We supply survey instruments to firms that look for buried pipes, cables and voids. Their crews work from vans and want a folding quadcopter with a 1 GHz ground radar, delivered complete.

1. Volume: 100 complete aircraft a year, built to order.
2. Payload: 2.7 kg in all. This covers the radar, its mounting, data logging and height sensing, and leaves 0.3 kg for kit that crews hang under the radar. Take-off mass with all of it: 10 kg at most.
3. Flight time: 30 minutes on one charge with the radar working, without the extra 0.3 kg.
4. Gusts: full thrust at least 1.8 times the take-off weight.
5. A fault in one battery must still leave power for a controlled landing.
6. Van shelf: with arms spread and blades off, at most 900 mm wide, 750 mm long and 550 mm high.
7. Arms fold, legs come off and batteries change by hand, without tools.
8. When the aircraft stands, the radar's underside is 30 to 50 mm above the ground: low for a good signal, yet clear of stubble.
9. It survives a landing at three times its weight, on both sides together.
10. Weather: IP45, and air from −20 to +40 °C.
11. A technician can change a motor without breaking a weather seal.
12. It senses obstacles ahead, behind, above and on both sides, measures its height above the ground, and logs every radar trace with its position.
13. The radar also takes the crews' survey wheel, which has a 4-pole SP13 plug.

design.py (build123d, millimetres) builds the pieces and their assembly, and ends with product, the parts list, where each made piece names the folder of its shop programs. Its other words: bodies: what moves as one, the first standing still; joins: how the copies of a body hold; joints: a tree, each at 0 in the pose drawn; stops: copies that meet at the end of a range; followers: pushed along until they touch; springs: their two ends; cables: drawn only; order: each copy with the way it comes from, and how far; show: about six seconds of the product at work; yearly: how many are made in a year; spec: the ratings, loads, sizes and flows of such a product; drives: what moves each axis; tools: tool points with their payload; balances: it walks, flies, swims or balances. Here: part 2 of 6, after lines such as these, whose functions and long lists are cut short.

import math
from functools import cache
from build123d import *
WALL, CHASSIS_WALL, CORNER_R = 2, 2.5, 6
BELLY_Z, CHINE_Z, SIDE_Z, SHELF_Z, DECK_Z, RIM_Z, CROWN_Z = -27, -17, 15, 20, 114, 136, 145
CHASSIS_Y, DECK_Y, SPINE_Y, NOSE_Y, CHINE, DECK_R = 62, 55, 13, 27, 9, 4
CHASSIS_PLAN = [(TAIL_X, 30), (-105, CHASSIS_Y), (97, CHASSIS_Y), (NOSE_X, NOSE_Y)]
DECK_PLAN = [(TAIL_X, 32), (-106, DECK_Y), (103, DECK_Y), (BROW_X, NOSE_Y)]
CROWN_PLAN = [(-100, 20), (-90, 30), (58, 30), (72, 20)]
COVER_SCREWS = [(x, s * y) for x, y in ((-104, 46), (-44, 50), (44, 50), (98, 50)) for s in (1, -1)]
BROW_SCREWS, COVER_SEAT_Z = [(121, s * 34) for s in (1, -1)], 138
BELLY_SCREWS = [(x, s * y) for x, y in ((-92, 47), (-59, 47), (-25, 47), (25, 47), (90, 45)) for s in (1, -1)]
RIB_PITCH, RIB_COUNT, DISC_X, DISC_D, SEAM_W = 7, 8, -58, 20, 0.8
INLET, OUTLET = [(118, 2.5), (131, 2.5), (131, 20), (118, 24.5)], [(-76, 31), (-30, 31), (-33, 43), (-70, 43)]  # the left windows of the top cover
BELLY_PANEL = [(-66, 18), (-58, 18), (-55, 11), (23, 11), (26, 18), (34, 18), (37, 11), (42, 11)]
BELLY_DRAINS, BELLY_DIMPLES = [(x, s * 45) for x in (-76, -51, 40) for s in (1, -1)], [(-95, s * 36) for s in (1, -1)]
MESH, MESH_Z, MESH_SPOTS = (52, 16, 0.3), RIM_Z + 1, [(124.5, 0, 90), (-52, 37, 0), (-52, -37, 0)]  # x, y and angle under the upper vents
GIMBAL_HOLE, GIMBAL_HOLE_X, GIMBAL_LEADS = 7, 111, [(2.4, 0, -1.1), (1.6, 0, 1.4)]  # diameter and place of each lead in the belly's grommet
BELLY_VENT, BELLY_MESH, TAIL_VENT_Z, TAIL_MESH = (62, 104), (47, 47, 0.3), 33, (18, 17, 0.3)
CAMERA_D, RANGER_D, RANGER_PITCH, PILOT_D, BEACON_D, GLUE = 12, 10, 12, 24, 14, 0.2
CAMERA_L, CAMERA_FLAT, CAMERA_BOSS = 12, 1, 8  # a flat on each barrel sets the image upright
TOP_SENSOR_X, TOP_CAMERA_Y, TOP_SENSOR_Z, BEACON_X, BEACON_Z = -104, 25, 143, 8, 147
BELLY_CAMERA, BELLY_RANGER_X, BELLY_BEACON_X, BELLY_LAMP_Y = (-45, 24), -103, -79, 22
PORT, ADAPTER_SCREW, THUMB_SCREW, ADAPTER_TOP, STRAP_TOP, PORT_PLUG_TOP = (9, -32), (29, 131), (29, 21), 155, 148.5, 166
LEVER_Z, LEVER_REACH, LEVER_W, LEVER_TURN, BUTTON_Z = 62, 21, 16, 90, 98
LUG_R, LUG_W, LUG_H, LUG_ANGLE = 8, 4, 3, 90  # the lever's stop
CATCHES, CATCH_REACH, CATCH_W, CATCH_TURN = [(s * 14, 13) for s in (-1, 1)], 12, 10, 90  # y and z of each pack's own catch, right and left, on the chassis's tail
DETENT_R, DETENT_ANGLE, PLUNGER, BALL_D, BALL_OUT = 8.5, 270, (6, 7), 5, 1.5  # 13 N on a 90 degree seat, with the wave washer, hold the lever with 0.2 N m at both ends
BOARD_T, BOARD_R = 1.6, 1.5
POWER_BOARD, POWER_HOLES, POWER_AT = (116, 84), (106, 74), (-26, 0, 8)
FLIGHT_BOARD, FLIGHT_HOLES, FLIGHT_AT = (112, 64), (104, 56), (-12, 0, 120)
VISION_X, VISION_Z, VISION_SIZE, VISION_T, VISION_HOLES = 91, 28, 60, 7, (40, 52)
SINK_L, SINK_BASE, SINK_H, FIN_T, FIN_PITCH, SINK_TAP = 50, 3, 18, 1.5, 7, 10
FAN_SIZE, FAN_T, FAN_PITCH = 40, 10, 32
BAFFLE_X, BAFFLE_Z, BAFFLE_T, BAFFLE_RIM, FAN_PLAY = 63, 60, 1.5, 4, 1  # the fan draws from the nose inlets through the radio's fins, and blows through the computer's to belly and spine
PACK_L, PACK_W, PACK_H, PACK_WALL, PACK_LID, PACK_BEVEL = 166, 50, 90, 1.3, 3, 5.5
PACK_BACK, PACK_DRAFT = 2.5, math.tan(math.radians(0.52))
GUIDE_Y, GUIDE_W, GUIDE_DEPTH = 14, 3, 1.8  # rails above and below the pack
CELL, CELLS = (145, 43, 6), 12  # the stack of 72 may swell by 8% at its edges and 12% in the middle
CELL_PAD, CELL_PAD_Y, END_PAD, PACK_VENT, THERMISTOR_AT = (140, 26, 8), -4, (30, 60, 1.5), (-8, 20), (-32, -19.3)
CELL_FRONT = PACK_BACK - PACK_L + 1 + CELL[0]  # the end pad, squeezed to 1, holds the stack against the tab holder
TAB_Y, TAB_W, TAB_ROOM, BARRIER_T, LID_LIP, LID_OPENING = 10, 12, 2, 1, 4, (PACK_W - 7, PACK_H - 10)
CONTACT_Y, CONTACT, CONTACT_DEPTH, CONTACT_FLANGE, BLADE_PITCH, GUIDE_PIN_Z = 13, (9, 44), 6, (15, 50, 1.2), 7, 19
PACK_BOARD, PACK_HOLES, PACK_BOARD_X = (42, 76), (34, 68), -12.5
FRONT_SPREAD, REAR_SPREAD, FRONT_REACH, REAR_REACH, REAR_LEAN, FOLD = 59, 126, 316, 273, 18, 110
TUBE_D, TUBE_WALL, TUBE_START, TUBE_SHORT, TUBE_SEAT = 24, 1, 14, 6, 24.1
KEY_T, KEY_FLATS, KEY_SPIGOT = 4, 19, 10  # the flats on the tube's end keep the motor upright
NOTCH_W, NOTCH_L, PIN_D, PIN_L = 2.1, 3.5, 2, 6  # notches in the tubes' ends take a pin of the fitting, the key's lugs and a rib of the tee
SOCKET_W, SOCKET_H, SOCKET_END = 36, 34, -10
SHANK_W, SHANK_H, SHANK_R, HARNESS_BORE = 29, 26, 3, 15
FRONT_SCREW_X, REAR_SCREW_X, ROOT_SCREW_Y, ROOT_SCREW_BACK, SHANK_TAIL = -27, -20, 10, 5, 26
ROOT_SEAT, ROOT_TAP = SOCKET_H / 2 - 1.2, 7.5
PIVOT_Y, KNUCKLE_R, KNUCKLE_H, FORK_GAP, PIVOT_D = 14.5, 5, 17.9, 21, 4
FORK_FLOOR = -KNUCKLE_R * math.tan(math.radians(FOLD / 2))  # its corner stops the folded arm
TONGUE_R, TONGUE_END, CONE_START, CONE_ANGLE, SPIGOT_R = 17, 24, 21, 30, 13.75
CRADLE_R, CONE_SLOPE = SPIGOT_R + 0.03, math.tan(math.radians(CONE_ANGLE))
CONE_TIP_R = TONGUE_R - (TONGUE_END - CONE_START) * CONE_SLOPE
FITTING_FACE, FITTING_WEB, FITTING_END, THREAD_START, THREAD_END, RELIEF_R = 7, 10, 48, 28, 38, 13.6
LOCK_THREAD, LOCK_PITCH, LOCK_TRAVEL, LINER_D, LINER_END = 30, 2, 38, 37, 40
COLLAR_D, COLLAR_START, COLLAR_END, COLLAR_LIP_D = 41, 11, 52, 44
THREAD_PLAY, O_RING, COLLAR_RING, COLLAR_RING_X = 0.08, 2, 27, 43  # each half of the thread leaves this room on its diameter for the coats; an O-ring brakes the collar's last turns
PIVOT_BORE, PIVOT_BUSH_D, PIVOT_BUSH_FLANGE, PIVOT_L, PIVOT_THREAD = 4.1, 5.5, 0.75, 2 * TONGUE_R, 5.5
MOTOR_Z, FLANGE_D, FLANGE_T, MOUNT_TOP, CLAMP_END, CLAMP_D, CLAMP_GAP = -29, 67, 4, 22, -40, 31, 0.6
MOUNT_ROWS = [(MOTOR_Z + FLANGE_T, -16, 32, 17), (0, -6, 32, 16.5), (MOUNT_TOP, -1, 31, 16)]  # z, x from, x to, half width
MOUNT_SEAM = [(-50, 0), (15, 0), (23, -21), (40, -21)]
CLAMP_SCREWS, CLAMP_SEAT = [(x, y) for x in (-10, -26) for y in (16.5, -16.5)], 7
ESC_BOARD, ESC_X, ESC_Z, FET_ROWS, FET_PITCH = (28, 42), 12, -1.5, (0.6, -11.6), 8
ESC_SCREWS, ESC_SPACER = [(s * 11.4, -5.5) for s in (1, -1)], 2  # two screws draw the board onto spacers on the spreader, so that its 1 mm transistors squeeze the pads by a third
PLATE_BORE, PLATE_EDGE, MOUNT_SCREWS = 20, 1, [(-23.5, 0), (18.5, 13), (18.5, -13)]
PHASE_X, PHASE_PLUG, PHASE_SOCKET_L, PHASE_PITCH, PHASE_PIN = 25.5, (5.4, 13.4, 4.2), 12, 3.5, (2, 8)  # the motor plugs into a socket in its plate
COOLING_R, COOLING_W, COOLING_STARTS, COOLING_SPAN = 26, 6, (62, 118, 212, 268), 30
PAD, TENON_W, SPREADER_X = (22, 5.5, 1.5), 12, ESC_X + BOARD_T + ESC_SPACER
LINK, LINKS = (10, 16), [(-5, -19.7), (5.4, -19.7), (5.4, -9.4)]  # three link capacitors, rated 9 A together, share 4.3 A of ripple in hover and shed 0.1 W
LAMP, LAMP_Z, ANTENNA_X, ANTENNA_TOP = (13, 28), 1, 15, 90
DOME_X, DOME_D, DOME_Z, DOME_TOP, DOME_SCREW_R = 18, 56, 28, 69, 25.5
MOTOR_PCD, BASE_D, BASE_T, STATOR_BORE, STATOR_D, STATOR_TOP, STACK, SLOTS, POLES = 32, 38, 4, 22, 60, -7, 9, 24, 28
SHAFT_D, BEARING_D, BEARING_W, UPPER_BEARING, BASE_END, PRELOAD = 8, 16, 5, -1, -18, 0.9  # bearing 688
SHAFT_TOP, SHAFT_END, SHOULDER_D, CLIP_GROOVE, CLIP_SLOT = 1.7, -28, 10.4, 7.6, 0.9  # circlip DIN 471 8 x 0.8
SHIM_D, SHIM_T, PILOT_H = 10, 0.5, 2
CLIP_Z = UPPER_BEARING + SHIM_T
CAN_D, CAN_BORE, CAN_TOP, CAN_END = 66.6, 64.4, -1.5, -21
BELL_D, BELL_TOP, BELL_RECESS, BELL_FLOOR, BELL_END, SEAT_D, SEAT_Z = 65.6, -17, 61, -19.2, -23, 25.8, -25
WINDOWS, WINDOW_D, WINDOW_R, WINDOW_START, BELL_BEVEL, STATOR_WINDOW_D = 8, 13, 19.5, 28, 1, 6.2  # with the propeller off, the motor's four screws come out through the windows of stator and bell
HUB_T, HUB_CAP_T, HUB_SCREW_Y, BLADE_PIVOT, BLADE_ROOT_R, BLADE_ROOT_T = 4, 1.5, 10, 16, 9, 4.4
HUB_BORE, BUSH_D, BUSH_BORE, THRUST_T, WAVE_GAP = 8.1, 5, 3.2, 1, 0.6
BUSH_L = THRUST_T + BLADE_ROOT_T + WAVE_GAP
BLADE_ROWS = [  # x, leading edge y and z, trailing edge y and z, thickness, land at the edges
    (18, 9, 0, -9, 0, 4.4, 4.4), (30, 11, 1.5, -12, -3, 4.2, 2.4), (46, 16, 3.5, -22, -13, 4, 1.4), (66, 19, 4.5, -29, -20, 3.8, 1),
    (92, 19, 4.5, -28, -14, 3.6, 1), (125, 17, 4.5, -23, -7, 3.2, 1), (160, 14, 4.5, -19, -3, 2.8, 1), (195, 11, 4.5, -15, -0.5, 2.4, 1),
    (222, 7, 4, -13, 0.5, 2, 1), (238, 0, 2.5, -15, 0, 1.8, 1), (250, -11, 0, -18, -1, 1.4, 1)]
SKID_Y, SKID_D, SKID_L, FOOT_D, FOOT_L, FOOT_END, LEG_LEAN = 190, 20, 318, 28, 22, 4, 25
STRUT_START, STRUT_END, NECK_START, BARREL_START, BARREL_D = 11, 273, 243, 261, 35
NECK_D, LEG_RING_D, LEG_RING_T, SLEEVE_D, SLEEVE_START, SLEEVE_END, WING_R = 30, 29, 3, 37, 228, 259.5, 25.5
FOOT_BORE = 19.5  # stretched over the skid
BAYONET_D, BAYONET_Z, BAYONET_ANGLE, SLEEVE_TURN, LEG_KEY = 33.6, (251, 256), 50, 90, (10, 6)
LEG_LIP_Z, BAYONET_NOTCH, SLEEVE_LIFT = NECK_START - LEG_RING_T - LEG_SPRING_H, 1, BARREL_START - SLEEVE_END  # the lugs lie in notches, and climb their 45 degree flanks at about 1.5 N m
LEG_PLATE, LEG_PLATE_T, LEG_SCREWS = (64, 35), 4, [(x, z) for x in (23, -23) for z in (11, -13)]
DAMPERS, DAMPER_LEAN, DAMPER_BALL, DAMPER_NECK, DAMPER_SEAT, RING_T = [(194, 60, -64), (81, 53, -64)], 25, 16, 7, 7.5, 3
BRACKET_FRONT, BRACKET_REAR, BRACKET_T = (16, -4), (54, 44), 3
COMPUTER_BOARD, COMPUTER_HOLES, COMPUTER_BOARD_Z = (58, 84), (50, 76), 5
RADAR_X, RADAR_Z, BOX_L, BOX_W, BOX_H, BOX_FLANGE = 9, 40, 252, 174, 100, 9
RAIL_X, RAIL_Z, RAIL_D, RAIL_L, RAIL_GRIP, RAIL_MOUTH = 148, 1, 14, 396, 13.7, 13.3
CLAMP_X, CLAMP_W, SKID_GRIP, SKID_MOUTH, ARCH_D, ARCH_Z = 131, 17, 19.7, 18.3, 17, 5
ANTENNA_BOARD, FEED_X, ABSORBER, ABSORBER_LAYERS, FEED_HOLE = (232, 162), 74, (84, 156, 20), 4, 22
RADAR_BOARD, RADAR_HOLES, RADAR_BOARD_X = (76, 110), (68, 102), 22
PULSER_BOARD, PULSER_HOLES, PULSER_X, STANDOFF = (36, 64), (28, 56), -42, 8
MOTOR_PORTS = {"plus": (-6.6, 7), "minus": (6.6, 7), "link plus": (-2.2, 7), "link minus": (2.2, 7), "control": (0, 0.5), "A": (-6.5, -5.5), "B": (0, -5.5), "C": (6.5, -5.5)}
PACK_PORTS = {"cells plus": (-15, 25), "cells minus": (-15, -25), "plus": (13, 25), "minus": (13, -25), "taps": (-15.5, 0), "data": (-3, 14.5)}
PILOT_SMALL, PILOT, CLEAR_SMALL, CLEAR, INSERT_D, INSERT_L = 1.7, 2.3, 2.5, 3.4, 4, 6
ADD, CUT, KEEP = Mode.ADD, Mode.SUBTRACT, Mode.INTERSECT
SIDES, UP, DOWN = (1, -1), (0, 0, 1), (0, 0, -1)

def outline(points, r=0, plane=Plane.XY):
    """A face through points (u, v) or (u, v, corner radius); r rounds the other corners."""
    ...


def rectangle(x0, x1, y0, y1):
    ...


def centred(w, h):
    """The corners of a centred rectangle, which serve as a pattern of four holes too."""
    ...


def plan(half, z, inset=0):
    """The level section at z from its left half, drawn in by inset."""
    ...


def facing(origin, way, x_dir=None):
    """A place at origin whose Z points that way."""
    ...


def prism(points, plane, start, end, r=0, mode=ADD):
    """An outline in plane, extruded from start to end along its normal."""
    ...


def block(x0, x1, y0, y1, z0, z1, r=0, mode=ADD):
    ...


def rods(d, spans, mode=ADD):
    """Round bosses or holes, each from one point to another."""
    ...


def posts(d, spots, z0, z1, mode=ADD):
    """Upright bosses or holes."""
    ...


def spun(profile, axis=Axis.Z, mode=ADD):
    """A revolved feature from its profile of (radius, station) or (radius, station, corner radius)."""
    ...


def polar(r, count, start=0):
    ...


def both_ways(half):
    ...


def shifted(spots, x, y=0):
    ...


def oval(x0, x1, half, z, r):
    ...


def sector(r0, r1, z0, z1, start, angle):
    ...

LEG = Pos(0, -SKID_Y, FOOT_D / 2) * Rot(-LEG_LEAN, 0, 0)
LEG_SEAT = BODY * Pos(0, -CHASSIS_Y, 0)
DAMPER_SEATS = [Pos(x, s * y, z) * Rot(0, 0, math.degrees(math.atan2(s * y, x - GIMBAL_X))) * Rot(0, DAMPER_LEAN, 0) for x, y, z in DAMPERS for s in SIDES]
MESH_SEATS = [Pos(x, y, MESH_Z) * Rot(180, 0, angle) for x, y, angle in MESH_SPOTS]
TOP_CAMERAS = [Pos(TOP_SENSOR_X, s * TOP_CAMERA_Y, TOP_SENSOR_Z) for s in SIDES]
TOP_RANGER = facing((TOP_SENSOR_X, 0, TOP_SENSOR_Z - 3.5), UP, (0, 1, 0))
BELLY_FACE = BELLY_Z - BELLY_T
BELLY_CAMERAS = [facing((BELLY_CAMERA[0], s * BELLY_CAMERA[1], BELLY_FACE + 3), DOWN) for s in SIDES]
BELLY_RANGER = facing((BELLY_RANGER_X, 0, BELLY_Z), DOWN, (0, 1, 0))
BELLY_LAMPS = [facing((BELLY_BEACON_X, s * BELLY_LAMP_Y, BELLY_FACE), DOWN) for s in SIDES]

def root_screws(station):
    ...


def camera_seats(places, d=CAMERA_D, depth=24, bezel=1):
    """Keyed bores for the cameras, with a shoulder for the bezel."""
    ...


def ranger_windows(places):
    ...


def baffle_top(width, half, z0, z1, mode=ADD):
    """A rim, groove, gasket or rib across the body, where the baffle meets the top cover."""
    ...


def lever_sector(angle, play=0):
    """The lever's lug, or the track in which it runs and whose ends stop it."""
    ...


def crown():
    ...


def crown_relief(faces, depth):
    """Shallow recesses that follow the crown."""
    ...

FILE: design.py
def make_top_cover():
    ribs = [(k - (RIB_COUNT - 1) / 2) * RIB_PITCH for k in range(RIB_COUNT)]
    with BuildPart() as cover:
        add(crown())
        with BuildPart(mode=CUT):
            loft([plan(DECK_PLAN, RIM_Z - 1, WALL), plan(DECK_PLAN, RIM_Z + 1.8, 7), plan(CROWN_PLAN, CROWN_Z - 2.5, 1)], ruled=True)
            posts(8, COVER_SCREWS + BROW_SCREWS, RIM_Z, CROWN_Z, CUT)
            baffle_top(BAFFLE_RIM - 1, DECK_Y, RIM_Z - 1, CROWN_Z, CUT)
            with Locations(*MESH_SEATS):
                prism(centred(MESH[0] + 0.6, MESH[1] + 0.6), Plane.XY, MESH_Z - CROWN_Z, 0, r=2, mode=CUT)
        crown_relief([outline(rectangle(x0, x1, y - 1.6, y + 1.6), 1.5) for y in ribs for x0, x1 in (((-86, -8), (44, 111)) if abs(y) < 20 else ((-86, -28), (44, 111)))], 1)
        for s in SIDES:
            crown_relief([outline([(x, s * y) for x, y in ((-20, 25), (16, 25), (22, 31), (20, 44), (-12, 44), (-20, 36))], 2)], 0.8)  # seats of the ports' flaps
            for window in (INLET, OUTLET):  # the mesh shows in them
                prism([(x, s * y) for x, y in window], Plane.XY, RIM_Z, CROWN_Z, r=2, mode=CUT)
        with Locations((DISC_X, 0, CROWN_Z)):  # round pad behind the beacon
            spun([(0, -1.5), (DISC_D / 2 + 1.5, -1.5), (DISC_D / 2 + 1.5, 0), (DISC_D / 2, 0), (DISC_D / 2 - 1, 1, 1), (0, 1)])
        with Locations((BEACON_X, 0, 0)):
            spun([(0, CROWN_Z - 1), (13, CROWN_Z - 1), (9.5, BEACON_Z), (0, BEACON_Z)])
        posts(BEACON_D - 2 + GLUE, [(BEACON_X, 0)], RIM_Z, BEACON_Z, CUT)
        with Locations(*TOP_CAMERAS):
            posts(CAMERA_D + 5, [(0, 0)], -5, 0)
        with Locations(TOP_RANGER):
            prism(centred(27, 15), Plane.XY, 0, 3.5, r=7)
            prism(centred(26, 14), Plane.XY, -4, 0, r=5, mode=CUT)
        camera_seats(TOP_CAMERAS)
        ranger_windows([TOP_RANGER])
        with Locations(PORT):
            prism(centred(14 + GLUE, 8 + GLUE), Plane.XY, RIM_Z, CROWN_Z, r=3, mode=CUT)
        posts(9, [THUMB_SCREW], CROWN_Z - INSERT_L - 1, CROWN_Z - 1)
        posts(INSERT_D, [THUMB_SCREW], RIM_Z, CROWN_Z, CUT)
        posts(CLEAR_SMALL, COVER_SCREWS + BROW_SCREWS, RIM_Z, CROWN_Z, CUT)
        posts(4.8, COVER_SCREWS + BROW_SCREWS, COVER_SEAT_Z, CROWN_Z, CUT)
    return cover.part


def make_belly_cover():
    with BuildPart() as cover:
        loft([plan(CHASSIS_PLAN, BELLY_FACE, CHINE + 1.5), plan(CHASSIS_PLAN, BELLY_Z, CHINE)], ruled=True)
        with Locations(*BELLY_CAMERAS):
            block(-12, 12, -12, 12, -2.5, 1, r=4)
            posts(CAMERA_D + 4, [(0, 0)], -CAMERA_BOSS, 0)
            add(Solid.make_loft([oval(-8.5, 8.5, 8.5, 0, 3).outer_wire(), oval(-10.5, 10.5, 10.5, 3.1, 4).outer_wire()]), mode=CUT)
        camera_seats(BELLY_CAMERAS + BELLY_LAMPS)
        ranger_windows([BELLY_RANGER])
        posts(BEACON_D - 2 + GLUE, [(BELLY_BEACON_X, 0)], BELLY_FACE, BELLY_Z, CUT)
        with Locations(*[(0, 4 * k, 0) for k in range(-5, 6)]):
            block(*BELLY_VENT, -0.9, 0.9, BELLY_FACE, BELLY_Z, mode=CUT)  # air outlets
        with Locations((0, 0, BELLY_FACE)):  # its relief: the seam of a panel, grooves, fins and bowls
            panel = outline(BELLY_PANEL + [(x, -y) for x, y in BELLY_PANEL[::-1]], 1.5)
            add(Solid.extrude(Face(panel.outer_wire(), [panel.outer_wire().offset_2d(-SEAM_W)]), (0, 0, 0.6)), mode=CUT)
        with Locations(*[(0, s * y, BELLY_FACE) for s in SIDES for y in (2, 6, 10, 14, 18)]):
            block(45, BELLY_VENT[0] - 3, -1, 1, 0, 1, r=0.9, mode=CUT)
        for x0, x1, y in ((-29, 21, 16), (-29, BELLY_VENT[0] - 3, 22)):
            with Locations(*[(0, s * y, BELLY_FACE) for s in SIDES]):
                block(x0, x1, -1.5, 1.5, 0, 1, r=1.4, mode=CUT)
        block(BELLY_CAMERA[0] - 10, BELLY_CAMERA[0] + 10, -7, 7, BELLY_FACE, BELLY_FACE + 1, r=3, mode=CUT)
        posts(12, BELLY_DIMPLES, BELLY_FACE, BELLY_FACE + 1, CUT)
        with Locations(*BELLY_LAMPS, facing((BELLY_BEACON_X, 0, BELLY_FACE), DOWN)):
            spun([(8.2, 0), (10.5, 0), (9, -0.8), (8.2, -0.8)], mode=CUT)
        posts(1.5, BELLY_DRAINS, BELLY_FACE, BELLY_Z, CUT)
        posts(CLEAR_SMALL, BELLY_SCREWS, BELLY_FACE, BELLY_Z, CUT)
        posts(CLEAR, [(BRACKET_REAR[0], s * BRACKET_REAR[1]) for s in SIDES], BELLY_FACE, BELLY_Z, CUT)
        posts(GIMBAL_HOLE, [(GIMBAL_HOLE_X, 0)], BELLY_FACE, BELLY_Z, CUT)
    return cover.part


def make_battery_lever():
    """Z is its axis; it lies across both packs."""
    hub = BUSH_L - WAVE_GAP - 0.1
    with BuildPart() as lever:
        with BuildSketch():
            SlotOverall(2 * LEVER_REACH, LEVER_W)
            Circle(11.5)
        extrude(amount=hub)
        loft([oval(-LEVER_REACH + 1, LEVER_REACH - 1, 5.5, hub, 4), oval(-LEVER_REACH + 4, LEVER_REACH - 4, 4.5, 15, 3)])
        posts(BUSH_D + 0.3, [(0, 0)], 0, hub, CUT)
        posts(7.6, [(0, 0)], hub, 15, CUT)
        add(lever_sector(LUG_ANGLE))
        with Locations(*[(s * (LEVER_REACH - 4), 0) for s in SIDES]):  # ramped pads press the packs home
            spun([(0, -WAVE_GAP), (1.5, -WAVE_GAP), (3.5, 0), (0, 0)])
        apex = BALL_OUT - WAVE_GAP + BALL_D / 2 * (math.sqrt(2) - 1)
        with PolarLocations(DETENT_R, 2, DETENT_ANGLE - LEVER_TURN, 2 * LEVER_TURN):  # seats of the ball, open and shut
            spun([(0, 0), (apex, 0), (0.3, apex - 0.3), (0, apex - 0.3)], mode=CUT)
    return lever.part


def make_pack_catch():
    """Z is its axis; when shut it points up behind its pack, along X."""
    half, hub = CATCH_W / 2, BUSH_L - WAVE_GAP - 0.1
    with BuildPart() as catch:
        prism([(-half, -half, half), (CATCH_REACH, -half, 2), (CATCH_REACH, half, 2), (-half, half, half)], Plane.XY, 0, hub)
        posts(BUSH_D + 0.3, [(0, 0)], 0, hub, CUT)
    return catch.part


def make_heat_sink():
    with BuildPart() as sink:
        prism(sink_section(), Plane.YZ, -SINK_L / 2, SINK_L / 2)
        posts(CLEAR, centred(*VISION_HOLES), 0, SINK_BASE, CUT)
        posts(3, centred(FAN_PITCH, FAN_PITCH), SINK_H - SINK_TAP, SINK_H, CUT)
    return sink.part


def sink_section():
    fins = [(-FAN_PITCH / 2, 6), *[(k * FIN_PITCH, FIN_T) for k in (-1, 0, 1)], (FAN_PITCH / 2, 6)]
    comb = [point for y, t in fins[::-1] for point in ((y + t / 2, SINK_BASE), (y + t / 2, SINK_H), (y - t / 2, SINK_H), (y - t / 2, SINK_BASE))]
    half = VISION_SIZE / 2 + 1
    return [(-half, 0), (half, 0), (half, SINK_BASE), *comb, (-half, SINK_BASE)]


def board(size, holes=None, d=3.2, wires=(), wire_d=0, screws=()):
    with BuildPart() as bare:
        with BuildSketch():
            RectangleRounded(*size, BOARD_R)
            if holes or screws:
                with Locations(*screws or centred(*holes)):
                    Circle(d / 2, mode=CUT)
        extrude(amount=BOARD_T)
        if wires:
            posts(wire_d, wires, 0, BOARD_T, CUT)
    return bare.part


def make_power_board():
    return board(POWER_BOARD, POWER_HOLES)


def make_flight_board():
    return board(FLIGHT_BOARD, FLIGHT_HOLES, 2.7)


def make_battery_board():
    return board(PACK_BOARD, PACK_HOLES, 2.7, [at for name, at in PACK_PORTS.items() if name.endswith("us")], 3.75)


def make_motor_board():
    return board(ESC_BOARD, wires=[at for name, at in MOTOR_PORTS.items() if name != "control"], wire_d=2.15, screws=ESC_SCREWS, d=2.2)


def make_computer_board():
    return board(COMPUTER_BOARD, COMPUTER_HOLES, 2.7)


def make_radar_board():
    return board(RADAR_BOARD, RADAR_HOLES)


def make_pulser_board():
    return board(PULSER_BOARD, PULSER_HOLES)


def make_antenna_board():
    return board(ANTENNA_BOARD)


# ---------------------------------------------------------------- batteries

def pack_body(start, end):
    """The pack's section between two stations, with its guide grooves."""
    w, h = PACK_W / 2, PACK_H / 2
    prism([(-w, PACK_BEVEL - h, 4), (PACK_BEVEL - w, -h, 4), (w, -h, 2), (w, h, 2), (PACK_BEVEL - w, h, 4), (-w, h - PACK_BEVEL, 4)], Plane.YZ, start, end)
    with Locations((0, GUIDE_Y, h), (0, GUIDE_Y, -h)):
        block(start, end, -GUIDE_W / 2 - 0.3, GUIDE_W / 2 + 0.3, -GUIDE_DEPTH, GUIDE_DEPTH, mode=CUT)


def pack_room(x, inset=0):
    """The section of the case's inside at x, which narrows with the core's draft."""
    wall = PACK_WALL + inset - (x + PACK_LID) * PACK_DRAFT
    w, h, bevel, rib = PACK_W / 2 - wall, PACK_H / 2 - wall, PACK_BEVEL - 0.6 * wall, GUIDE_W / 2 + 0.3 + wall
    half = [(w - 0.3, h), (GUIDE_Y + rib, h), (GUIDE_Y + rib, h - GUIDE_DEPTH), (GUIDE_Y - rib, h - GUIDE_DEPTH), (GUIDE_Y - rib, h), (bevel - w, h, 3), (-w, h - bevel, 3)]
    return outline(half + [(y, -z, *r) for y, z, *r in half[::-1]], 0.6, Plane.YZ.offset(x))


def make_battery_case():
    side, h, back = -PACK_W / 2, PACK_H / 2, PACK_BACK - PACK_L
    lean = h * PACK_DRAFT
    with BuildPart() as case:
        pack_body(-PACK_L, -PACK_LID)
        prism([(side, -h), (-side - lean, -h), (-side, 0), (-side - lean, h), (side, h)], Plane.YZ, -PACK_L, 0, mode=KEEP)  # draft from the parting
        prism([(lean - PACK_L, -h), (0, -h), (0, h), (lean - PACK_L, h), (-PACK_L, 0)], Plane.XZ, side, -side, mode=KEEP)
        loft([outline(rectangle(-PACK_L - out, back, -21 + side_in, -side_in), 1, Plane.XY.offset(z)) for z, out, side_in in ((0, 10, 0), (36, 3, 0.6))])  # grip
        loft([pack_room(-PACK_LID), pack_room(back)], mode=CUT)
        with BuildPart(mode=CUT):  # the grip is cored out
            extrude(outline(rectangle(-19, -2, 2, 34), 1, Plane.YZ.offset(back + 0.5)), 12, dir=(-1, 0, 0), taper=1)
            prism([(0, 0), (0, 36), (-PACK_L - 0.8, 36), (-PACK_L - 7.8, 0)], Plane.XZ, 0, -side, mode=KEEP)
        with Locations(*[(0, side, 6 * k) for k in range(-5, 6)]):
            block(-66, -6, -1, 0.5, -0.8, 0.8, mode=CUT)  # ribbed flank
        with Locations(*[(x, side, 0) for x in (-94, -77, -26, -18, -10)]):
            block(-0.5, 0.5, -1, 0.4, -36, 36, mode=CUT)
    return case.part


def make_battery_lid():
    holes = centred(*PACK_HOLES)
    with BuildPart() as lid:
        pack_body(-PACK_LID, 0)
        loft([pack_room(-PACK_LID, 0.05), pack_room(1 - PACK_LID - LID_LIP, 0.05), pack_room(-PACK_LID - LID_LIP, 0.5)], ruled=True)  # the lip follows the case's mouth
        prism(centred(*LID_OPENING), Plane.YZ, -PACK_LID - LID_LIP, -PACK_LID, r=3, mode=CUT)
        for name, (w, h) in (("taps", (8, 24)), ("data", (10, 8))):  # room for the leads over the board's plugs
            prism(shifted(centred(w, h), *PACK_PORTS[name]), Plane.YZ, -PACK_LID, 1.4 - PACK_LID, r=1, mode=CUT)
        rods(5.5, [((-PACK_LID, y, z), (PACK_BOARD_X + BOARD_T, y, z)) for y, z in holes])
        rods(PILOT_SMALL, [((-4, y, z), (PACK_BOARD_X, y, z)) for y, z in holes], CUT)
        with Locations((0, CONTACT_Y, 0)):  # the socket's flange is pushed onto its seat
            prism(centred(CONTACT[0] + GLUE, CONTACT[1] + GLUE), Plane.YZ, -PACK_LID, 0, mode=CUT)
            prism(centred(CONTACT_FLANGE[0] + GLUE, CONTACT_FLANGE[1] + GLUE), Plane.YZ, -CONTACT_FLANGE[2], 0, r=2, mode=CUT)
        rods(3, [((-PACK_LID, *PACK_VENT), (0, *PACK_VENT))], CUT)  # vent
    return lid.part


SERIES_TABS = [(TAB_Y if k % 2 == 0 else -TAB_Y, (k + 1 - CELLS / 2) * CELL[2]) for k in range(CELLS - 1)]
END_TABS = [(-TAB_Y, s * (CELLS - 1) / 2 * CELL[2]) for s in SIDES]


def make_tab_holder():
    """Stops the cells against the lid's lip, keeps each pair of tabs in a pocket of its own, and walls them all off from the board."""
    barrier, lip = CELL_FRONT + TAB_ROOM, -PACK_LID - LID_LIP
    with BuildPart() as holder:
        extrude(pack_room(CELL_FRONT, 0.3), lip - CELL_FRONT, dir=(1, 0, 0))
        prism(centred(*LID_OPENING), Plane.YZ, barrier + BARRIER_T, lip, r=3, mode=CUT)
        with Locations(*[(0, y, z) for y, z in SERIES_TABS]):
            prism(centred(TAB_W + 3, CELL[2] + 3), Plane.YZ, CELL_FRONT, barrier, r=1, mode=CUT)
        with Locations(*[(0, y, z) for y, z in END_TABS]):  # the main strips go straight through
            prism(centred(TAB_W + 1, 2), Plane.YZ, CELL_FRONT, lip, r=0.5, mode=CUT)
        block(CELL_FRONT, lip, -PACK_W / 2, -LID_OPENING[0] / 2 + 0.5, -10, 10, mode=CUT)  # way for the taps' flat cable and the thermistor's lead
        block(CELL_FRONT, barrier, -PACK_W / 2, -TAB_Y - TAB_W / 2 - 2.5, -10, 10, mode=CUT)
    return holder.part


# ---------------------------------------------------------------- arm hinges

def fork_outline():
    """The root's head, seen along the arm."""
    return [(-TONGUE_R, -TONGUE_R, TONGUE_R), (PIVOT_Y + KNUCKLE_R, -TONGUE_R, 2), (PIVOT_Y + KNUCKLE_R, TONGUE_R, 2), (-TONGUE_R, TONGUE_R, TONGUE_R)]


def trough(r, reach=30):
    """A U that is open toward the pivot."""
    return [(-r, -r, r), (reach, -r), (reach, r), (-r, r, r)]


def root_fitting(station, lean):
    with BuildPart() as root:
        prism(fork_outline(), Plane.YZ, SOCKET_END, KNUCKLE_R)
        with BuildPart():  # the tongue, which the collar wedges against the arm
            spun([(CRADLE_R, KNUCKLE_R), (TONGUE_R, KNUCKLE_R), (TONGUE_R, CONE_START), (CONE_TIP_R, TONGUE_END), (CRADLE_R, TONGUE_END)], Axis.X)
            block(0, TONGUE_END, 0, TONGUE_R, -TONGUE_R, TONGUE_R, mode=CUT)
        prism(trough(FORK_GAP / 2), Plane.YZ, FORK_FLOOR, KNUCKLE_R, mode=CUT)
        with BuildSketch():  # the lugs are round about the pivot
            with Locations((0, PIVOT_Y)):
                Rectangle(10, 10, align=Align.MIN)
                Circle(KNUCKLE_R, mode=CUT)
        extrude(amount=TONGUE_R, both=True, mode=CUT)
        posts(PIVOT_BORE, [(0, PIVOT_Y)], -TONGUE_R, TONGUE_R, CUT)
        with Locations(Rot(-lean, 0, 0)):
            prism(centred(SHANK_W, SHANK_H), Plane.YZ, station - SHANK_TAIL, SOCKET_END, r=SHANK_R)
            for s in SIDES:
                posts(3, root_screws(station), s * SHANK_H / 2, s * (SHANK_H / 2 - ROOT_TAP), CUT)
        rods(HARNESS_BORE, [((station - SHANK_TAIL, 0, 0), (0, 0, 0))], CUT)
    return root.part


def make_front_root():
    return root_fitting(FRONT_SCREW_X, 0)


def make_rear_right_root():
    return root_fitting(REAR_SCREW_X, REAR_LEAN)


def make_rear_left_root():
    return root_fitting(REAR_SCREW_X, -REAR_LEAN)


def web_outline():
    """The plate that carries the knuckle, seen along the arm."""
    edge, h = PIVOT_Y + KNUCKLE_R, KNUCKLE_H / 2
    return [(-SPIGOT_R, -SPIGOT_R, SPIGOT_R), (10, -SPIGOT_R), (edge, -h), (edge, h), (10, SPIGOT_R), (-SPIGOT_R, SPIGOT_R, SPIGOT_R)]

def make_arm_fitting():
    major, lead = LOCK_THREAD / 2, LOCK_THREAD / 2 - RELIEF_R
    with BuildPart() as fitting:
        spun([(0, FITTING_WEB), (TONGUE_R, FITTING_WEB), (TONGUE_R, CONE_START), (CONE_TIP_R, TONGUE_END), (0, TONGUE_END)], Axis.X)
        prism(trough(SPIGOT_R), Plane.YZ, 0, TONGUE_END, mode=KEEP)
        spun([(0, TONGUE_END), (RELIEF_R, TONGUE_END), (RELIEF_R, THREAD_START), (major, THREAD_START), (major, THREAD_END - lead), (RELIEF_R, THREAD_END),
              (RELIEF_R, FITTING_END - 1), (RELIEF_R - 0.5, FITTING_END), (0, FITTING_END)], Axis.X)  # M30 x 2
        prism(web_outline(), Plane.YZ, FITTING_FACE, FITTING_WEB)
        prism([(-KNUCKLE_R, PIVOT_Y - KNUCKLE_R, KNUCKLE_R), (FITTING_FACE, PIVOT_Y - KNUCKLE_R), (FITTING_FACE, PIVOT_Y + KNUCKLE_R), (-KNUCKLE_R, PIVOT_Y + KNUCKLE_R, KNUCKLE_R)], Plane.XY, -KNUCKLE_H / 2, KNUCKLE_H / 2)
        seat = TUBE_SEAT / 2
        spun([(0, FITTING_FACE), (HARNESS_BORE / 2, FITTING_FACE), (HARNESS_BORE / 2, TUBE_START), (seat, TUBE_START), (seat, FITTING_END - 0.5), (seat + 0.5, FITTING_END), (0, FITTING_END)], Axis.X, CUT)
        posts(PIVOT_BUSH_D, [(0, PIVOT_Y)], -KNUCKLE_H, KNUCKLE_H, CUT)
        rods(PIN_D, [((TUBE_START + PIN_D, seat - 1, 0), (TUBE_START + PIN_D, TONGUE_R, 0))], CUT)  # for the pin that clocks the tube
    return fitting.part


LINER_THROAT = CONE_START + (TONGUE_R - LOCK_THREAD / 2) / CONE_SLOPE


def liner_bore():
    """From the mouth: a slip fit on the tongue, the cone that wedges it, and the thread M30 x 2."""
    slip = TONGUE_R + 0.04
    return [(slip + 0.5, COLLAR_START), (slip, COLLAR_START + 0.5), (slip, CONE_START - 0.04 / CONE_SLOPE), (LOCK_THREAD / 2, LINER_THROAT), (LOCK_THREAD / 2, LINER_END)]


def make_collar_liner():
    with BuildPart() as liner:
        spun([*liner_bore(), (LINER_D / 2 - 0.5, LINER_END), (LINER_D / 2, LINER_END - 0.5), (LINER_D / 2, COLLAR_START)], Axis.X)
    return liner.part


def make_collar():
    r, bore = COLLAR_D / 2, (LINER_D + GLUE) / 2
    with BuildPart() as collar:
        spun([(bore, COLLAR_START), (COLLAR_LIP_D / 2, COLLAR_START, 0.8), (COLLAR_LIP_D / 2, COLLAR_START + 3, 0.8), (r, COLLAR_START + 5), (r, COLLAR_END - 6, 3), (r - 3, COLLAR_END - 1), (r - 5, COLLAR_END),
              (TUBE_D / 2 + 0.4, COLLAR_END), (TUBE_D / 2 + 0.4, FITTING_END + 2), (RELIEF_R + 0.3, FITTING_END + 1), (RELIEF_R + 0.3, LINER_END), (bore, LINER_END)], Axis.X)
        spun(rectangle(0, RELIEF_R + 0.8 * O_RING, COLLAR_RING_X - 0.7 * O_RING, COLLAR_RING_X + 0.7 * O_RING), Axis.X, CUT)  # groove of the O-ring
        with Locations(*[Rot(pad + 8 * k, 0, 0) for pad in (0, 180) for k in range(-5, 6)]):
            block(COLLAR_START + 6, COLLAR_END, -0.7, 0.7, r - 0.9, r + 1, mode=CUT)  # two ribbed pads for the fingers
        with Locations(*[Rot(pad + 18 * k, 0, 0) for pad in (90, 270) for k in (-1, 0, 1)]):
            block(COLLAR_START + 9, COLLAR_END - 8, -0.8, 0.8, r - 0.6, r + 1, mode=CUT)
        with Locations(*[Rot(45 + 90 * k, 0, 0) for k in range(4)]):
            block(COLLAR_END - 1.5, COLLAR_END, -4, 4, 0, r, mode=CUT)
    return collar.part


def carbon_tube(d, length, start=(), end=(), cross=None):
    """start, end: the angles of the notches in its ends; cross: the station of a pin's hole."""
    with BuildPart() as tube:
        with BuildSketch():
            Circle(d / 2)
            Circle(d / 2 - TUBE_WALL, mode=CUT)
        extrude(amount=length)
        for z, angle in [(0, angle) for angle in start] + [(length, angle) for angle in end]:
            with Locations(Pos(0, 0, z) * Rot(0, 0, angle)):
                block(0, d, -NOTCH_W / 2, NOTCH_W / 2, -NOTCH_L, NOTCH_L, mode=CUT)
        if cross:
            rods(PIN_D, [((-d, 0, cross), (d, 0, cross))], CUT)
    return tube.part


def arm_tube(reach, lean=0):
    return carbon_tube(TUBE_D, reach - TUBE_START - TUBE_SHORT, [0], [-lean, 180 - lean])


def key_head(play=0):
    r, flat, end = TUBE_D / 2 + play, KEY_FLATS / 2 + play, KEY_T - TUBE_SHORT + 3 * play
    spun(rectangle(0, r, -TUBE_SHORT, end), Axis.X)
    block(-TUBE_SHORT, end, -flat, flat, -r, r, mode=KEEP)


def make_tube_key():
    start = -TUBE_SHORT - KEY_SPIGOT
    with BuildPart() as key:
        key_head()
        r = TUBE_D / 2 - TUBE_WALL - GLUE / 2
        spun([(0, start), (r - 0.6, start), (r, start + 0.6), (r, -TUBE_SHORT), (0, -TUBE_SHORT)], Axis.X)
        lug = NOTCH_W / 2 - 0.05
        prism([(-TUBE_SHORT, -lug), (-TUBE_SHORT, lug), (0.5 - NOTCH_L - TUBE_SHORT, lug, 0.6), (0.5 - NOTCH_L - TUBE_SHORT, -lug, 0.6)], Plane.XZ, 0.2 - TUBE_D / 2, TUBE_D / 2 - 0.2)  # lugs
        rods(HARNESS_BORE, [((start, 0, 0), (0, 0, 0))], CUT)
    return key.part


# ---------------------------------------------------------------- motor mounts and antennas

@cache
def mount_body():
    """Mount and cap before they are parted."""
    floor = MOTOR_Z + FLANGE_T
    with BuildPart() as body:
        loft([oval(x0, x1, half, z, 8) for z, x0, x1, half in MOUNT_ROWS], ruled=True)
        spun([(0, CLAMP_END), (CLAMP_D / 2 - 1.5, CLAMP_END), (CLAMP_D / 2, CLAMP_END + 4, 3), (CLAMP_D / 2, 4), (0, 4)], Axis.X)
        prism([(-33, -8), (-31, -15), (-27.5, floor), (0, floor), (0, -8)], Plane.XZ, -9, 9)  # gusset
        with Locations(*CLAMP_SCREWS):
            spun([(0, -12), (4.3, -12, 2), (4.3, 12, 1), (0, 12)])
        with BuildPart(mode=CUT):  # room for the motor controller
            block(0, 29, -13, 13, floor, MOUNT_TOP - 2, r=5)
            block(ESC_X - 4, SPREADER_X + FLANGE_T + 1, -ESC_BOARD[0] / 2 - 0.5, ESC_BOARD[0] / 2 + 0.5, floor, MOUNT_TOP - 2)  # the spreader alone holds the board
        spun([(0, CLAMP_END), (TUBE_D / 2 + 0.6, CLAMP_END), (TUBE_D / 2, CLAMP_END + 0.6), (TUBE_D / 2, -TUBE_SHORT), (9, -TUBE_SHORT), (9, 3), (0, 3)], Axis.X, CUT)
        with BuildPart(mode=CUT):  # pocket for the tube's key
            key_head(0.1)
    return body.part


def seam_side(way):
    """All that lies above one face of the seam between mount and cap."""
    return [*[(x, z + way * CLAMP_GAP / 2) for x, z in MOUNT_SEAM], (40, 40), (-50, 40)]


def make_motor_mount():
    floor, (inner_x, low), (_, high), half = MOTOR_Z + FLANGE_T, LINKS[0], LINKS[-1], LINK[1] / 2
    with BuildPart() as mount:
        add(mount_body())
        posts(7, MOUNT_SCREWS[1:], floor, floor + INSERT_L + 1.5)
        block(-1, 3, -half, half, low, high)  # seats of the link capacitors, and room for their leads
        rods(LINK[0] + GLUE, [((x, -half - 0.5, z), (x, half + 4.5, z)) for x, z in LINKS], CUT)
        block(inner_x - (LINK[0] + GLUE) / 2, ESC_X, -half - 0.5, half + 4.5, floor, low + 2.5, mode=CUT)
        block(inner_x, ESC_X, half, half + 4.5, floor, low + 4, mode=CUT)
        prism(seam_side(-1), Plane.XZ, -40, 40, mode=CUT)
        posts(4, MOTOR_SCREWS, floor, floor + 1, CUT)  # over the tips of the motor's screws
        posts(INSERT_D, MOUNT_SCREWS, floor, floor + INSERT_L + 0.6, CUT)
        posts(PILOT, CLAMP_SCREWS, -10.5, 0, CUT)
    return mount.part


def motor_plate_outline():
    """The plate as it is cut from the sheet."""
    with BuildSketch(mode=Mode.PRIVATE) as sketch:
        Circle(FLANGE_D / 2)
        for start in COOLING_STARTS:  # cooling slots over the windings
            SlotArc(Edge.make_circle(COOLING_R, start_angle=start, end_angle=start + COOLING_SPAN), COOLING_W, mode=CUT)
        add(outline(spreader_slot()), mode=CUT)
        add(outline(shifted(centred(PHASE_PLUG[0] + GLUE, PHASE_PLUG[1] + GLUE), PHASE_X), 1), mode=CUT)
    return sketch.face()


def spreader_slot():
    return rectangle(SPREADER_X - 0.05, SPREADER_X + FLANGE_T + 0.05, -TENON_W / 2 - 0.05, TENON_W / 2 + 0.05)


def make_motor_plate():
    """Carries the motor metal to metal, and sheds the controller's heat into the rotor's inflow."""
    r = FLANGE_D / 2
    with BuildPart() as plate:
        extrude(motor_plate_outline(), FLANGE_T, dir=UP)
        spun([(r, FLANGE_T - PLATE_EDGE), (r, FLANGE_T), (r - PLATE_EDGE, FLANGE_T)], mode=CUT)
        posts(PLATE_BORE, [(0, 0)], 0, FLANGE_T, CUT)
        posts(CLEAR, MOUNT_SCREWS, 0, FLANGE_T, CUT)
        posts(3, MOTOR_SCREWS, 0, FLANGE_T, CUT)
    return plate.part


PHASE_WAY_D, PHASE_WAYS, SPREADER_SCREWS = 4, shifted([MOTOR_PORTS[phase] for phase in "ABC"], 0, ESC_Z), shifted(ESC_SCREWS, 0, ESC_Z)


def spreader_outline():
    """X across the arm, Y up from its axis."""
    floor, shoulder, top, half = MOTOR_Z + FLANGE_T, MOTOR_Z + FLANGE_T + INSERT_L + 1.8, ESC_Z + FET_ROWS[0] + 4, ESC_BOARD[0] / 2
    return outline(both_ways([(TENON_W / 2, MOTOR_Z + 0.2, 0.6), (TENON_W / 2, floor), (9, floor), (9, shoulder), (half, shoulder), (half, top, 1)]))


def make_heat_spreader():
    with BuildPart() as spreader:
        extrude(spreader_outline(), FLANGE_T, dir=UP)
        posts(PHASE_WAY_D, PHASE_WAYS, 0, FLANGE_T, CUT)
        posts(2, SPREADER_SCREWS, 0, FLANGE_T, CUT)
    return spreader.part


def make_mount_cap():
    with BuildPart() as cap:
        add(mount_body())
        prism(seam_side(1), Plane.XZ, -40, 40, mode=KEEP)
        extrude(oval(ANTENNA_X - 11, ANTENNA_X + 11, 11, MOUNT_TOP, 7), 4, dir=UP)  # spigot for the antenna
        posts(17, [(ANTENNA_X, 0)], MOUNT_TOP - 2, MOUNT_TOP + 4, CUT)
        with Locations((0, 0, LAMP_Z)):
            prism(centred(LAMP[0] + GLUE, LAMP[1] + GLUE), Plane.YZ, 28, 34, r=5, mode=CUT)
        posts(CLEAR, CLAMP_SCREWS, 0, CLAMP_SEAT, CUT)
        posts(6.2, CLAMP_SCREWS, CLAMP_SEAT, MOUNT_TOP, CUT)
    return cap.part


def make_lamp_lens():
    with BuildPart() as lens:
        with BuildSketch():
            RectangleRounded(*LAMP, 4.9)
        extrude(amount=3.5)
        fillet(lens.faces().sort_by(Axis.Z)[-1].edges(), 1.2)
        with GridLocations(0, 11, 1, 2):  # two round lenses
            spun([(0, 3.5), (4.8, 3.5), (3, 4.3, 5), (0, 4.3)])
    return lens.part


def make_antenna_housing():
    height = ANTENNA_TOP - MOUNT_TOP
    rows = [(0, 16, 16, 8), (10, 14, 14.5, 8), (height, 10.5, 10.5, 6.5)]
    with BuildPart() as housing:
        loft([oval(-x, x, y, z, r) for z, x, y, r in rows], ruled=True)
        fillet(housing.faces().sort_by(Axis.Z)[-1].edges(), 2)
        loft([oval(-half, half, half, z, r) for z, half, r in ((0, 11.1, 7), (5, 11.1, 7), (11, 12.4, 6.5), (height - 2, 9, 5))], ruled=True, mode=CUT)
    return housing.part


def make_dome_base():
    height = DOME_Z - MOUNT_TOP
    with BuildPart() as base:
        spun([(0, 0), (DOME_D / 2 - 6, 0), (DOME_D / 2, 2.5, 1), (DOME_D / 2, height), (0, height)])
        posts(7, polar(DOME_SCREW_R, 4, 45), 1, height)
        extrude(oval(ANTENNA_X - DOME_X - 11.1, ANTENNA_X - DOME_X + 11.1, 11.1, 0, 7), height, dir=UP, mode=CUT)
        posts(CLEAR_SMALL, polar(DOME_SCREW_R, 4, 45), 0, height, CUT)
        posts(4.8, polar(DOME_SCREW_R, 4, 45), 0, height - 2, CUT)
    return base.part


def make_dome():
    height = DOME_TOP - DOME_Z
    with BuildPart() as dome:
        spun([(0, height), (21.5, height, 2.5), (25, 7), (DOME_D / 2, 6, 1), (DOME_D / 2, 0), (22.5, 0), (22.5, 7), (19.8, height - 1.6), (0, height - 1.6)])
        posts(7, polar(DOME_SCREW_R, 4, 45), 0, 6.5)
        posts(PILOT_SMALL, polar(DOME_SCREW_R, 4, 45), 0, 5.3, CUT)
    return dome.part


# ---------------------------------------------------------------- motors and propellers

UPPER_SEAT, LOWER_SEAT = UPPER_BEARING - BEARING_W - PRELOAD, BASE_END + BEARING_W
LAND_D, STATOR_SEAT, STATOR_STOP, SHAFT_SEAT, CAN_SEAT, LEAD_IN = 12.6, STATOR_BORE - 0.04, STATOR_BORE + 2, SHAFT_D + 0.04, CAN_BORE - 0.04, 0.4
JOURNAL_D, FIXED_SEAT_D, FLOATING_SEAT_D = SHAFT_D - 0.01, BEARING_D - 0.01, BEARING_D + 0.01  # the shaft slides into both bearings, and the upper one on its preload washer
PILOT_SEAT_D = PLATE_BORE - 0.04
MOTOR_SCREWS, HUB_SCREWS = polar(MOTOR_PCD / 2, 4, 45), [(0, s * HUB_SCREW_Y) for s in SIDES]


def make_motor_base():
    lower, upper, seat, pilot = FIXED_SEAT_D / 2, FLOATING_SEAT_D / 2, STATOR_SEAT / 2, PILOT_SEAT_D / 2
    with BuildPart() as base:
        spun([(upper + LEAD_IN, PILOT_H), (pilot - LEAD_IN, PILOT_H), (pilot, PILOT_H - LEAD_IN), (pilot, 0), (BASE_D / 2, 0),
              (BASE_D / 2, -BASE_T), (STATOR_STOP / 2, -BASE_T), (STATOR_STOP / 2, STATOR_TOP), (seat, STATOR_TOP), (seat, BASE_END + LEAD_IN), (seat - LEAD_IN, BASE_END),
              (lower + LEAD_IN, BASE_END), (lower, BASE_END + LEAD_IN), (lower, LOWER_SEAT), (LAND_D / 2, LOWER_SEAT), (LAND_D / 2, UPPER_SEAT), (upper, UPPER_SEAT), (upper, PILOT_H - LEAD_IN)])
        posts(CLEAR, MOTOR_SCREWS, -BASE_T, 0, CUT)
    return base.part


def make_motor_shaft():
    r, tight = JOURNAL_D / 2, SHAFT_SEAT / 2
    with BuildPart() as shaft:
        spun([(0, SHAFT_TOP), (r - LEAD_IN, SHAFT_TOP), (r, SHAFT_TOP - LEAD_IN), (r, BASE_END), (SHOULDER_D / 2, BASE_END), (SHOULDER_D / 2, BELL_FLOOR), (tight, BELL_FLOOR),
              (tight, SHAFT_END + LEAD_IN), (tight - LEAD_IN, SHAFT_END), (0, SHAFT_END)])
        spun(rectangle(CLIP_GROOVE / 2, r, CLIP_Z, CLIP_Z + CLIP_SLOT), mode=CUT)
    return shaft.part


def make_motor_bell():
    r, spigot = BELL_D / 2, CAN_SEAT / 2
    with BuildPart() as bell:
        spun([(SHAFT_D / 2, BELL_FLOOR), (BELL_RECESS / 2, BELL_FLOOR), (BELL_RECESS / 2, BELL_TOP), (spigot - LEAD_IN, BELL_TOP), (spigot, BELL_TOP - LEAD_IN), (spigot, CAN_END), (r, CAN_END),
              (r, BELL_END + BELL_BEVEL), (r - BELL_BEVEL, BELL_END), (SEAT_D / 2, BELL_END), (SEAT_D / 2, SEAT_Z), (SHAFT_D / 2, SEAT_Z)])
        posts(WINDOW_D, polar(WINDOW_R, WINDOWS, WINDOW_START), SEAT_Z, BELL_FLOOR, CUT)
        posts(3, HUB_SCREWS, SEAT_Z, BELL_FLOOR, CUT)
    return bell.part


def make_hub_plate():
    with BuildPart() as plate:
        prism([(BLADE_PIVOT + 9, -7, 6), (BLADE_PIVOT + 9, 7, 6), (0, 17, 12), (-BLADE_PIVOT - 9, 7, 6), (-BLADE_PIVOT - 9, -7, 6), (0, -17, 12)], Plane.XY, 0, HUB_T)
        posts(HUB_BORE, [(0, 0)], 0, HUB_T, CUT)
        posts(CLEAR, HUB_SCREWS, 0, HUB_T, CUT)
        posts(3, [(s * BLADE_PIVOT, 0) for s in SIDES], 0, HUB_T, CUT)
    return plate.part


def make_hub_cap():
    with BuildPart() as cap:
        with BuildSketch():
            SlotCenterToCenter(2 * BLADE_PIVOT, 13)
            with GridLocations(2 * BLADE_PIVOT, 0, 2, 1):
                Circle(CLEAR / 2, mode=CUT)
        extrude(amount=HUB_CAP_T)
    return cap.part


def make_pivot_sleeve():
    with BuildPart() as sleeve:
        spun(rectangle(BUSH_BORE / 2, BUSH_D / 2, 0, BUSH_L))
    return sleeve.part


def blade_line(row, share):
    """Points across a blade's section: its camber line for a share of 0, its back for 0.5, its face for -0.5."""
    x, lead_y, lead_z, trail_y, trail_z, thick, land = row
    points = []
    for s, full in ((0, 0), (0.1, 0.68), (0.32, 1), (0.65, 0.68), (1, 0)):
        camber = (thick - land) * 2 * s * (1 - s)
        points.append(Vector(x, lead_y + (trail_y - lead_y) * s, lead_z + (trail_z - lead_z) * s + camber + share * (land + (thick - land) * full)))
    return points


def blade_curve(points):
    return Edge.make_spline(points, parameters=[0, 0.1, 0.32, 0.65, 1])


@cache
def make_left_turning_blade():
    sections = []
    for row in BLADE_ROWS:
        back, face = blade_line(row, 0.5), blade_line(row, -0.5)
        sections.append(Face(Wire([blade_curve(back), Edge.make_line(back[-1], face[-1]), blade_curve(face), Edge.make_line(face[0], back[0])])))
    r, neck = BLADE_ROOT_R, BLADE_ROWS[0][0]
    with BuildPart() as blade:
        loft(sections)
        prism([(-r, -r, r), (neck, -r), (neck, r), (-r, r, r)], Plane.XY, -BLADE_ROOT_T / 2, BLADE_ROOT_T / 2)
        posts(BUSH_D + 0.2, [(0, 0)], -BLADE_ROOT_T, BLADE_ROOT_T, CUT)
    return blade.part


def make_right_turning_blade():
    return mirror(make_left_turning_blade(), Plane.XZ)


# ---------------------------------------------------------------- legs

def bayonet_lugs(outer=BAYONET_D / 2, play=0):
    """Across the neck, with a flank of 45 degrees at both upper ends; with play, the notches in which they lie."""
    half, (low, high), flank = outer * math.sin(math.radians(BAYONET_ANGLE / 2)) + play, BAYONET_Z, 2 * BAYONET_NOTCH
    with BuildPart(mode=Mode.PRIVATE) as lugs:
        prism(both_ways([(half, low), (half, high - flank), (half - flank, high)]), Plane.XZ, -outer, outer)
        spun(rectangle(NECK_D / 2 - 1, outer, low, high), mode=KEEP)
    return lugs.part


def make_leg_socket():
    """Its back lies on the chassis at y = 0."""
    leg, neck = LEG_SEAT.inverse() * LEG, NECK_D / 2
    lugs = bayonet_lugs()
    with BuildPart() as socket:
        with Locations(leg):
            spun([(0, NECK_START), (neck - 1, NECK_START), (neck, NECK_START + 1), (neck, BARREL_START),
                  (BARREL_D / 2, BARREL_START, 0.8), (BARREL_D / 2, BARREL_START + 26, 9), (0, BARREL_START + 33)])
            add(lugs)
        block(-30, 30, 0, 30, -60, 40, mode=CUT)
        prism(centred(*LEG_PLATE), Plane.XZ, 0, LEG_PLATE_T, r=2.5)
        loft([outline(rectangle(-half, half, z0, z1), r, Plane.XZ.offset(out)) for out, half, z0, z1, r in ((LEG_PLATE_T, 19, -17, 16, 3), (20, 12.5, -17, 9, 8))])  # shoulders
        with Locations(leg):
            spun([(0, NECK_START), (TUBE_D / 2 + 0.8, NECK_START), (TUBE_D / 2 + 0.1, NECK_START + 0.7), (TUBE_D / 2 + 0.1, STRUT_END + 0.5), (0, STRUT_END + 0.5)], mode=CUT)
            block(-neck, neck, -LEG_KEY[0] / 2 - 0.1, LEG_KEY[0] / 2 + 0.1, NECK_START, NECK_START + LEG_KEY[1] + 0.3, mode=CUT)  # notches that clock the leg
            prism(rectangle(-1.3, 1.3, BARREL_START + 2, BARREL_START + 10), Plane.XZ, BARREL_D / 2 - 0.5, BARREL_D, r=1.2, mode=CUT)  # the sleeve's dot meets this mark when it is locked
        rods(CLEAR, [((x, 0, z), (x, -LEG_PLATE_T, z)) for x, z in LEG_SCREWS], CUT)
    return socket.part


def make_leg_ring():
    with BuildPart() as ring:
        spun(rectangle((TUBE_D + GLUE) / 2, LEG_RING_D / 2, -LEG_RING_T, LEG_KEY[1]))
        with Locations(Rot(0, 0, 0), Rot(0, 0, 180)):
            block(-LEG_RING_D, LEG_RING_D, LEG_KEY[0] / 2, LEG_RING_D, 0, LEG_KEY[1], mode=CUT)  # leaves two keys
        rods(PIN_D + 0.3, [((-LEG_RING_D, 0, 0), (LEG_RING_D, 0, 0))], CUT)
    return ring.part


def make_leg_sleeve():
    """Drawn locked; it opens clockwise as seen from the socket."""
    r, lip, length = SLEEVE_D / 2, LEG_LIP_Z - SLEEVE_START, SLEEVE_END - SLEEVE_START
    bore, track, (low, high) = NECK_D / 2 + 0.15, BAYONET_D / 2 + 0.2, [z - SLEEVE_START for z in BAYONET_Z]
    notches, span = Pos(0, 0, -SLEEVE_START) * bayonet_lugs(track, 0.1), math.degrees(math.asin(BAYONET_D / NECK_D * math.sin(math.radians(BAYONET_ANGLE / 2))))
    with BuildPart() as sleeve:
        spun([(TUBE_D / 2 + 0.3, 0), (r - 3.5, 0, 1), (r - 2.5, 6), (r, 10, 3), (r, length, 0.4), (bore + 0.5, length), (bore, length - 0.5), (bore, lip), (TUBE_D / 2 + 0.3, lip)])
        with Locations(Rot(0, 0, 0), Rot(0, 0, 180)):
            prism([(r - 4, 2), (WING_R, 2, 3), (WING_R, 16, 3), (r - 1, 20), (r - 1, 9), (r - 4, 7)], Plane.XZ, -2, 2)  # wings
            add(sector(bore - 1, track, low - SLEEVE_LIFT - 0.3, high - BAYONET_NOTCH, 90 - span, 2 * span + SLEEVE_TURN), mode=CUT)  # tracks of the lugs, and their ways in
            add(sector(bore - 1, track, low, length, 88 + SLEEVE_TURN - span, 2 * span + 2), mode=CUT)
            for start in (30, 100):  # pockets between the wings
                add(sector(r - 4.2, r, 2.5, 5.5, start, 50), mode=CUT)
        add(notches, mode=CUT)
        rods(2, [((0, 0.4 - r, length - 2), (0, -r, length - 2))], CUT)
    return sleeve.part


def make_leg_tee():
    with BuildPart() as tee:
        spun([(0, -22), (11.1, -22), (12, -10, 20), (12, 10, 20), (11.1, 22), (0, 22)], Axis.X)
        loft([Pos(0, 0, z) * Face(Wire([Edge.make_ellipse(a, b)])) for z, a, b in ((0, 19, 10.6), (STRUT_START, 16.5, 13.1), (22, 13.9, 13.5), (32, 13.4, 13.4), (42, 13.2, 13.2))])
        rods(SKID_D + GLUE, [((-23, 0, 0), (23, 0, 0))], CUT)
        posts(TUBE_D + GLUE, [(0, 0)], STRUT_START, 42, CUT)
        posts(16, [(0, 0)], 0, STRUT_START, CUT)
        block(TUBE_D / 2 - 2, TUBE_D / 2 + 1, 0.05 - NOTCH_W / 2, NOTCH_W / 2 - 0.05, STRUT_START - 0.5, STRUT_START + NOTCH_L - 0.5)  # rib that clocks the strut
    return tee.part


def make_foot():
    """Z points out of its open end."""
    r = FOOT_D / 2
    grooves = [point for z in (7, 12) for point in ((r, z - 1), (r - 0.8, z - 0.4), (r - 0.8, z + 0.4), (r, z + 1))]
    with BuildPart() as foot:
        spun([(0, 0), (r, 0, 2.5), *grooves, (r, FOOT_L - 1.5), (r - 1.5, FOOT_L), (FOOT_BORE / 2, FOOT_L), (FOOT_BORE / 2, FOOT_END), (0, FOOT_END)])
    return foot.part


def skid_clamp(rail_x):
    """For the front right and rear left ends: the origin is on the skid's axis, under the rail's."""
    rise, ring = RADAR_Z + RAIL_Z - FOOT_D / 2, CLAMP_X - rail_x
    end, r, inner, outer = SKID_Y - RAIL_L / 2, SKID_D / 2 + 3.5, ring - CLAMP_W / 2, ring + CLAMP_W / 2
    with BuildPart() as clamp:
        prism(rectangle(-r, r, -r, r + ARCH_Z), Plane.YZ, inner, outer, r=r)
        prism([(inner + 3, 10), (outer, 10), (outer, FOOT_D / 2 + 0.5), (4, rise - 9), (-6, rise + 7.8), (inner + 3, r + ARCH_Z)], Plane.XZ, -end - 18, 2.5 - end)
        with Locations(facing((0, end, rise), (0, 1, 0))):
            spun([(0, -2.5), (RAIL_D / 2 + 3, -2.5), (RAIL_D / 2 + 3, 18), (0, 18)])
            posts(RAIL_D + GLUE, [(0, 0)], 0, 19, CUT)
        rods(SKID_GRIP, [((ring - CLAMP_W, 0, 0), (ring + CLAMP_W, 0, 0))], CUT)  # each jaw presses on the skid with about 11 N
        rods(ARCH_D, [((inner, 0, ARCH_Z), (outer, 0, ARCH_Z))], CUT)  # the arch lengthens the jaws
        gap = SKID_MOUTH / 2
        prism([(-gap, 0), (-gap, -5), (-gap - 4, -11), (-gap - 4, -15), (gap + 4, -15), (gap + 4, -11), (gap, -5), (gap, 0)], Plane.YZ, ring - CLAMP_W, ring + CLAMP_W, mode=CUT)
    return clamp.part


def make_front_right_clamp():
    return skid_clamp(RAIL_X + RADAR_X)


def make_front_left_clamp():
    return mirror(make_front_right_clamp(), Plane.YZ)


def make_rear_left_clamp():
    return skid_clamp(RAIL_X - RADAR_X)


def make_rear_right_clamp():
    return mirror(make_rear_left_clamp(), Plane.YZ)


# ---------------------------------------------------------------- camera bracket, altimeter and computer

def point(place, x=0, y=0, z=0):
    return (place * Pos(x, y, z)).position


def damper_rings(way):
    with Locations(*DAMPER_SEATS):
        posts(15, [(0, 0)], way * DAMPER_SEAT, way * (DAMPER_SEAT + RING_T))
        posts(DAMPER_NECK, [(0, 0)], 0, way * 20, CUT)
        posts(12, [(0, 0)], way * (DAMPER_SEAT + RING_T), way * 20, CUT)
        posts(DAMPER_BALL + 1, [(0, 0)], -way * DAMPER_SEAT, way * DAMPER_SEAT, CUT)
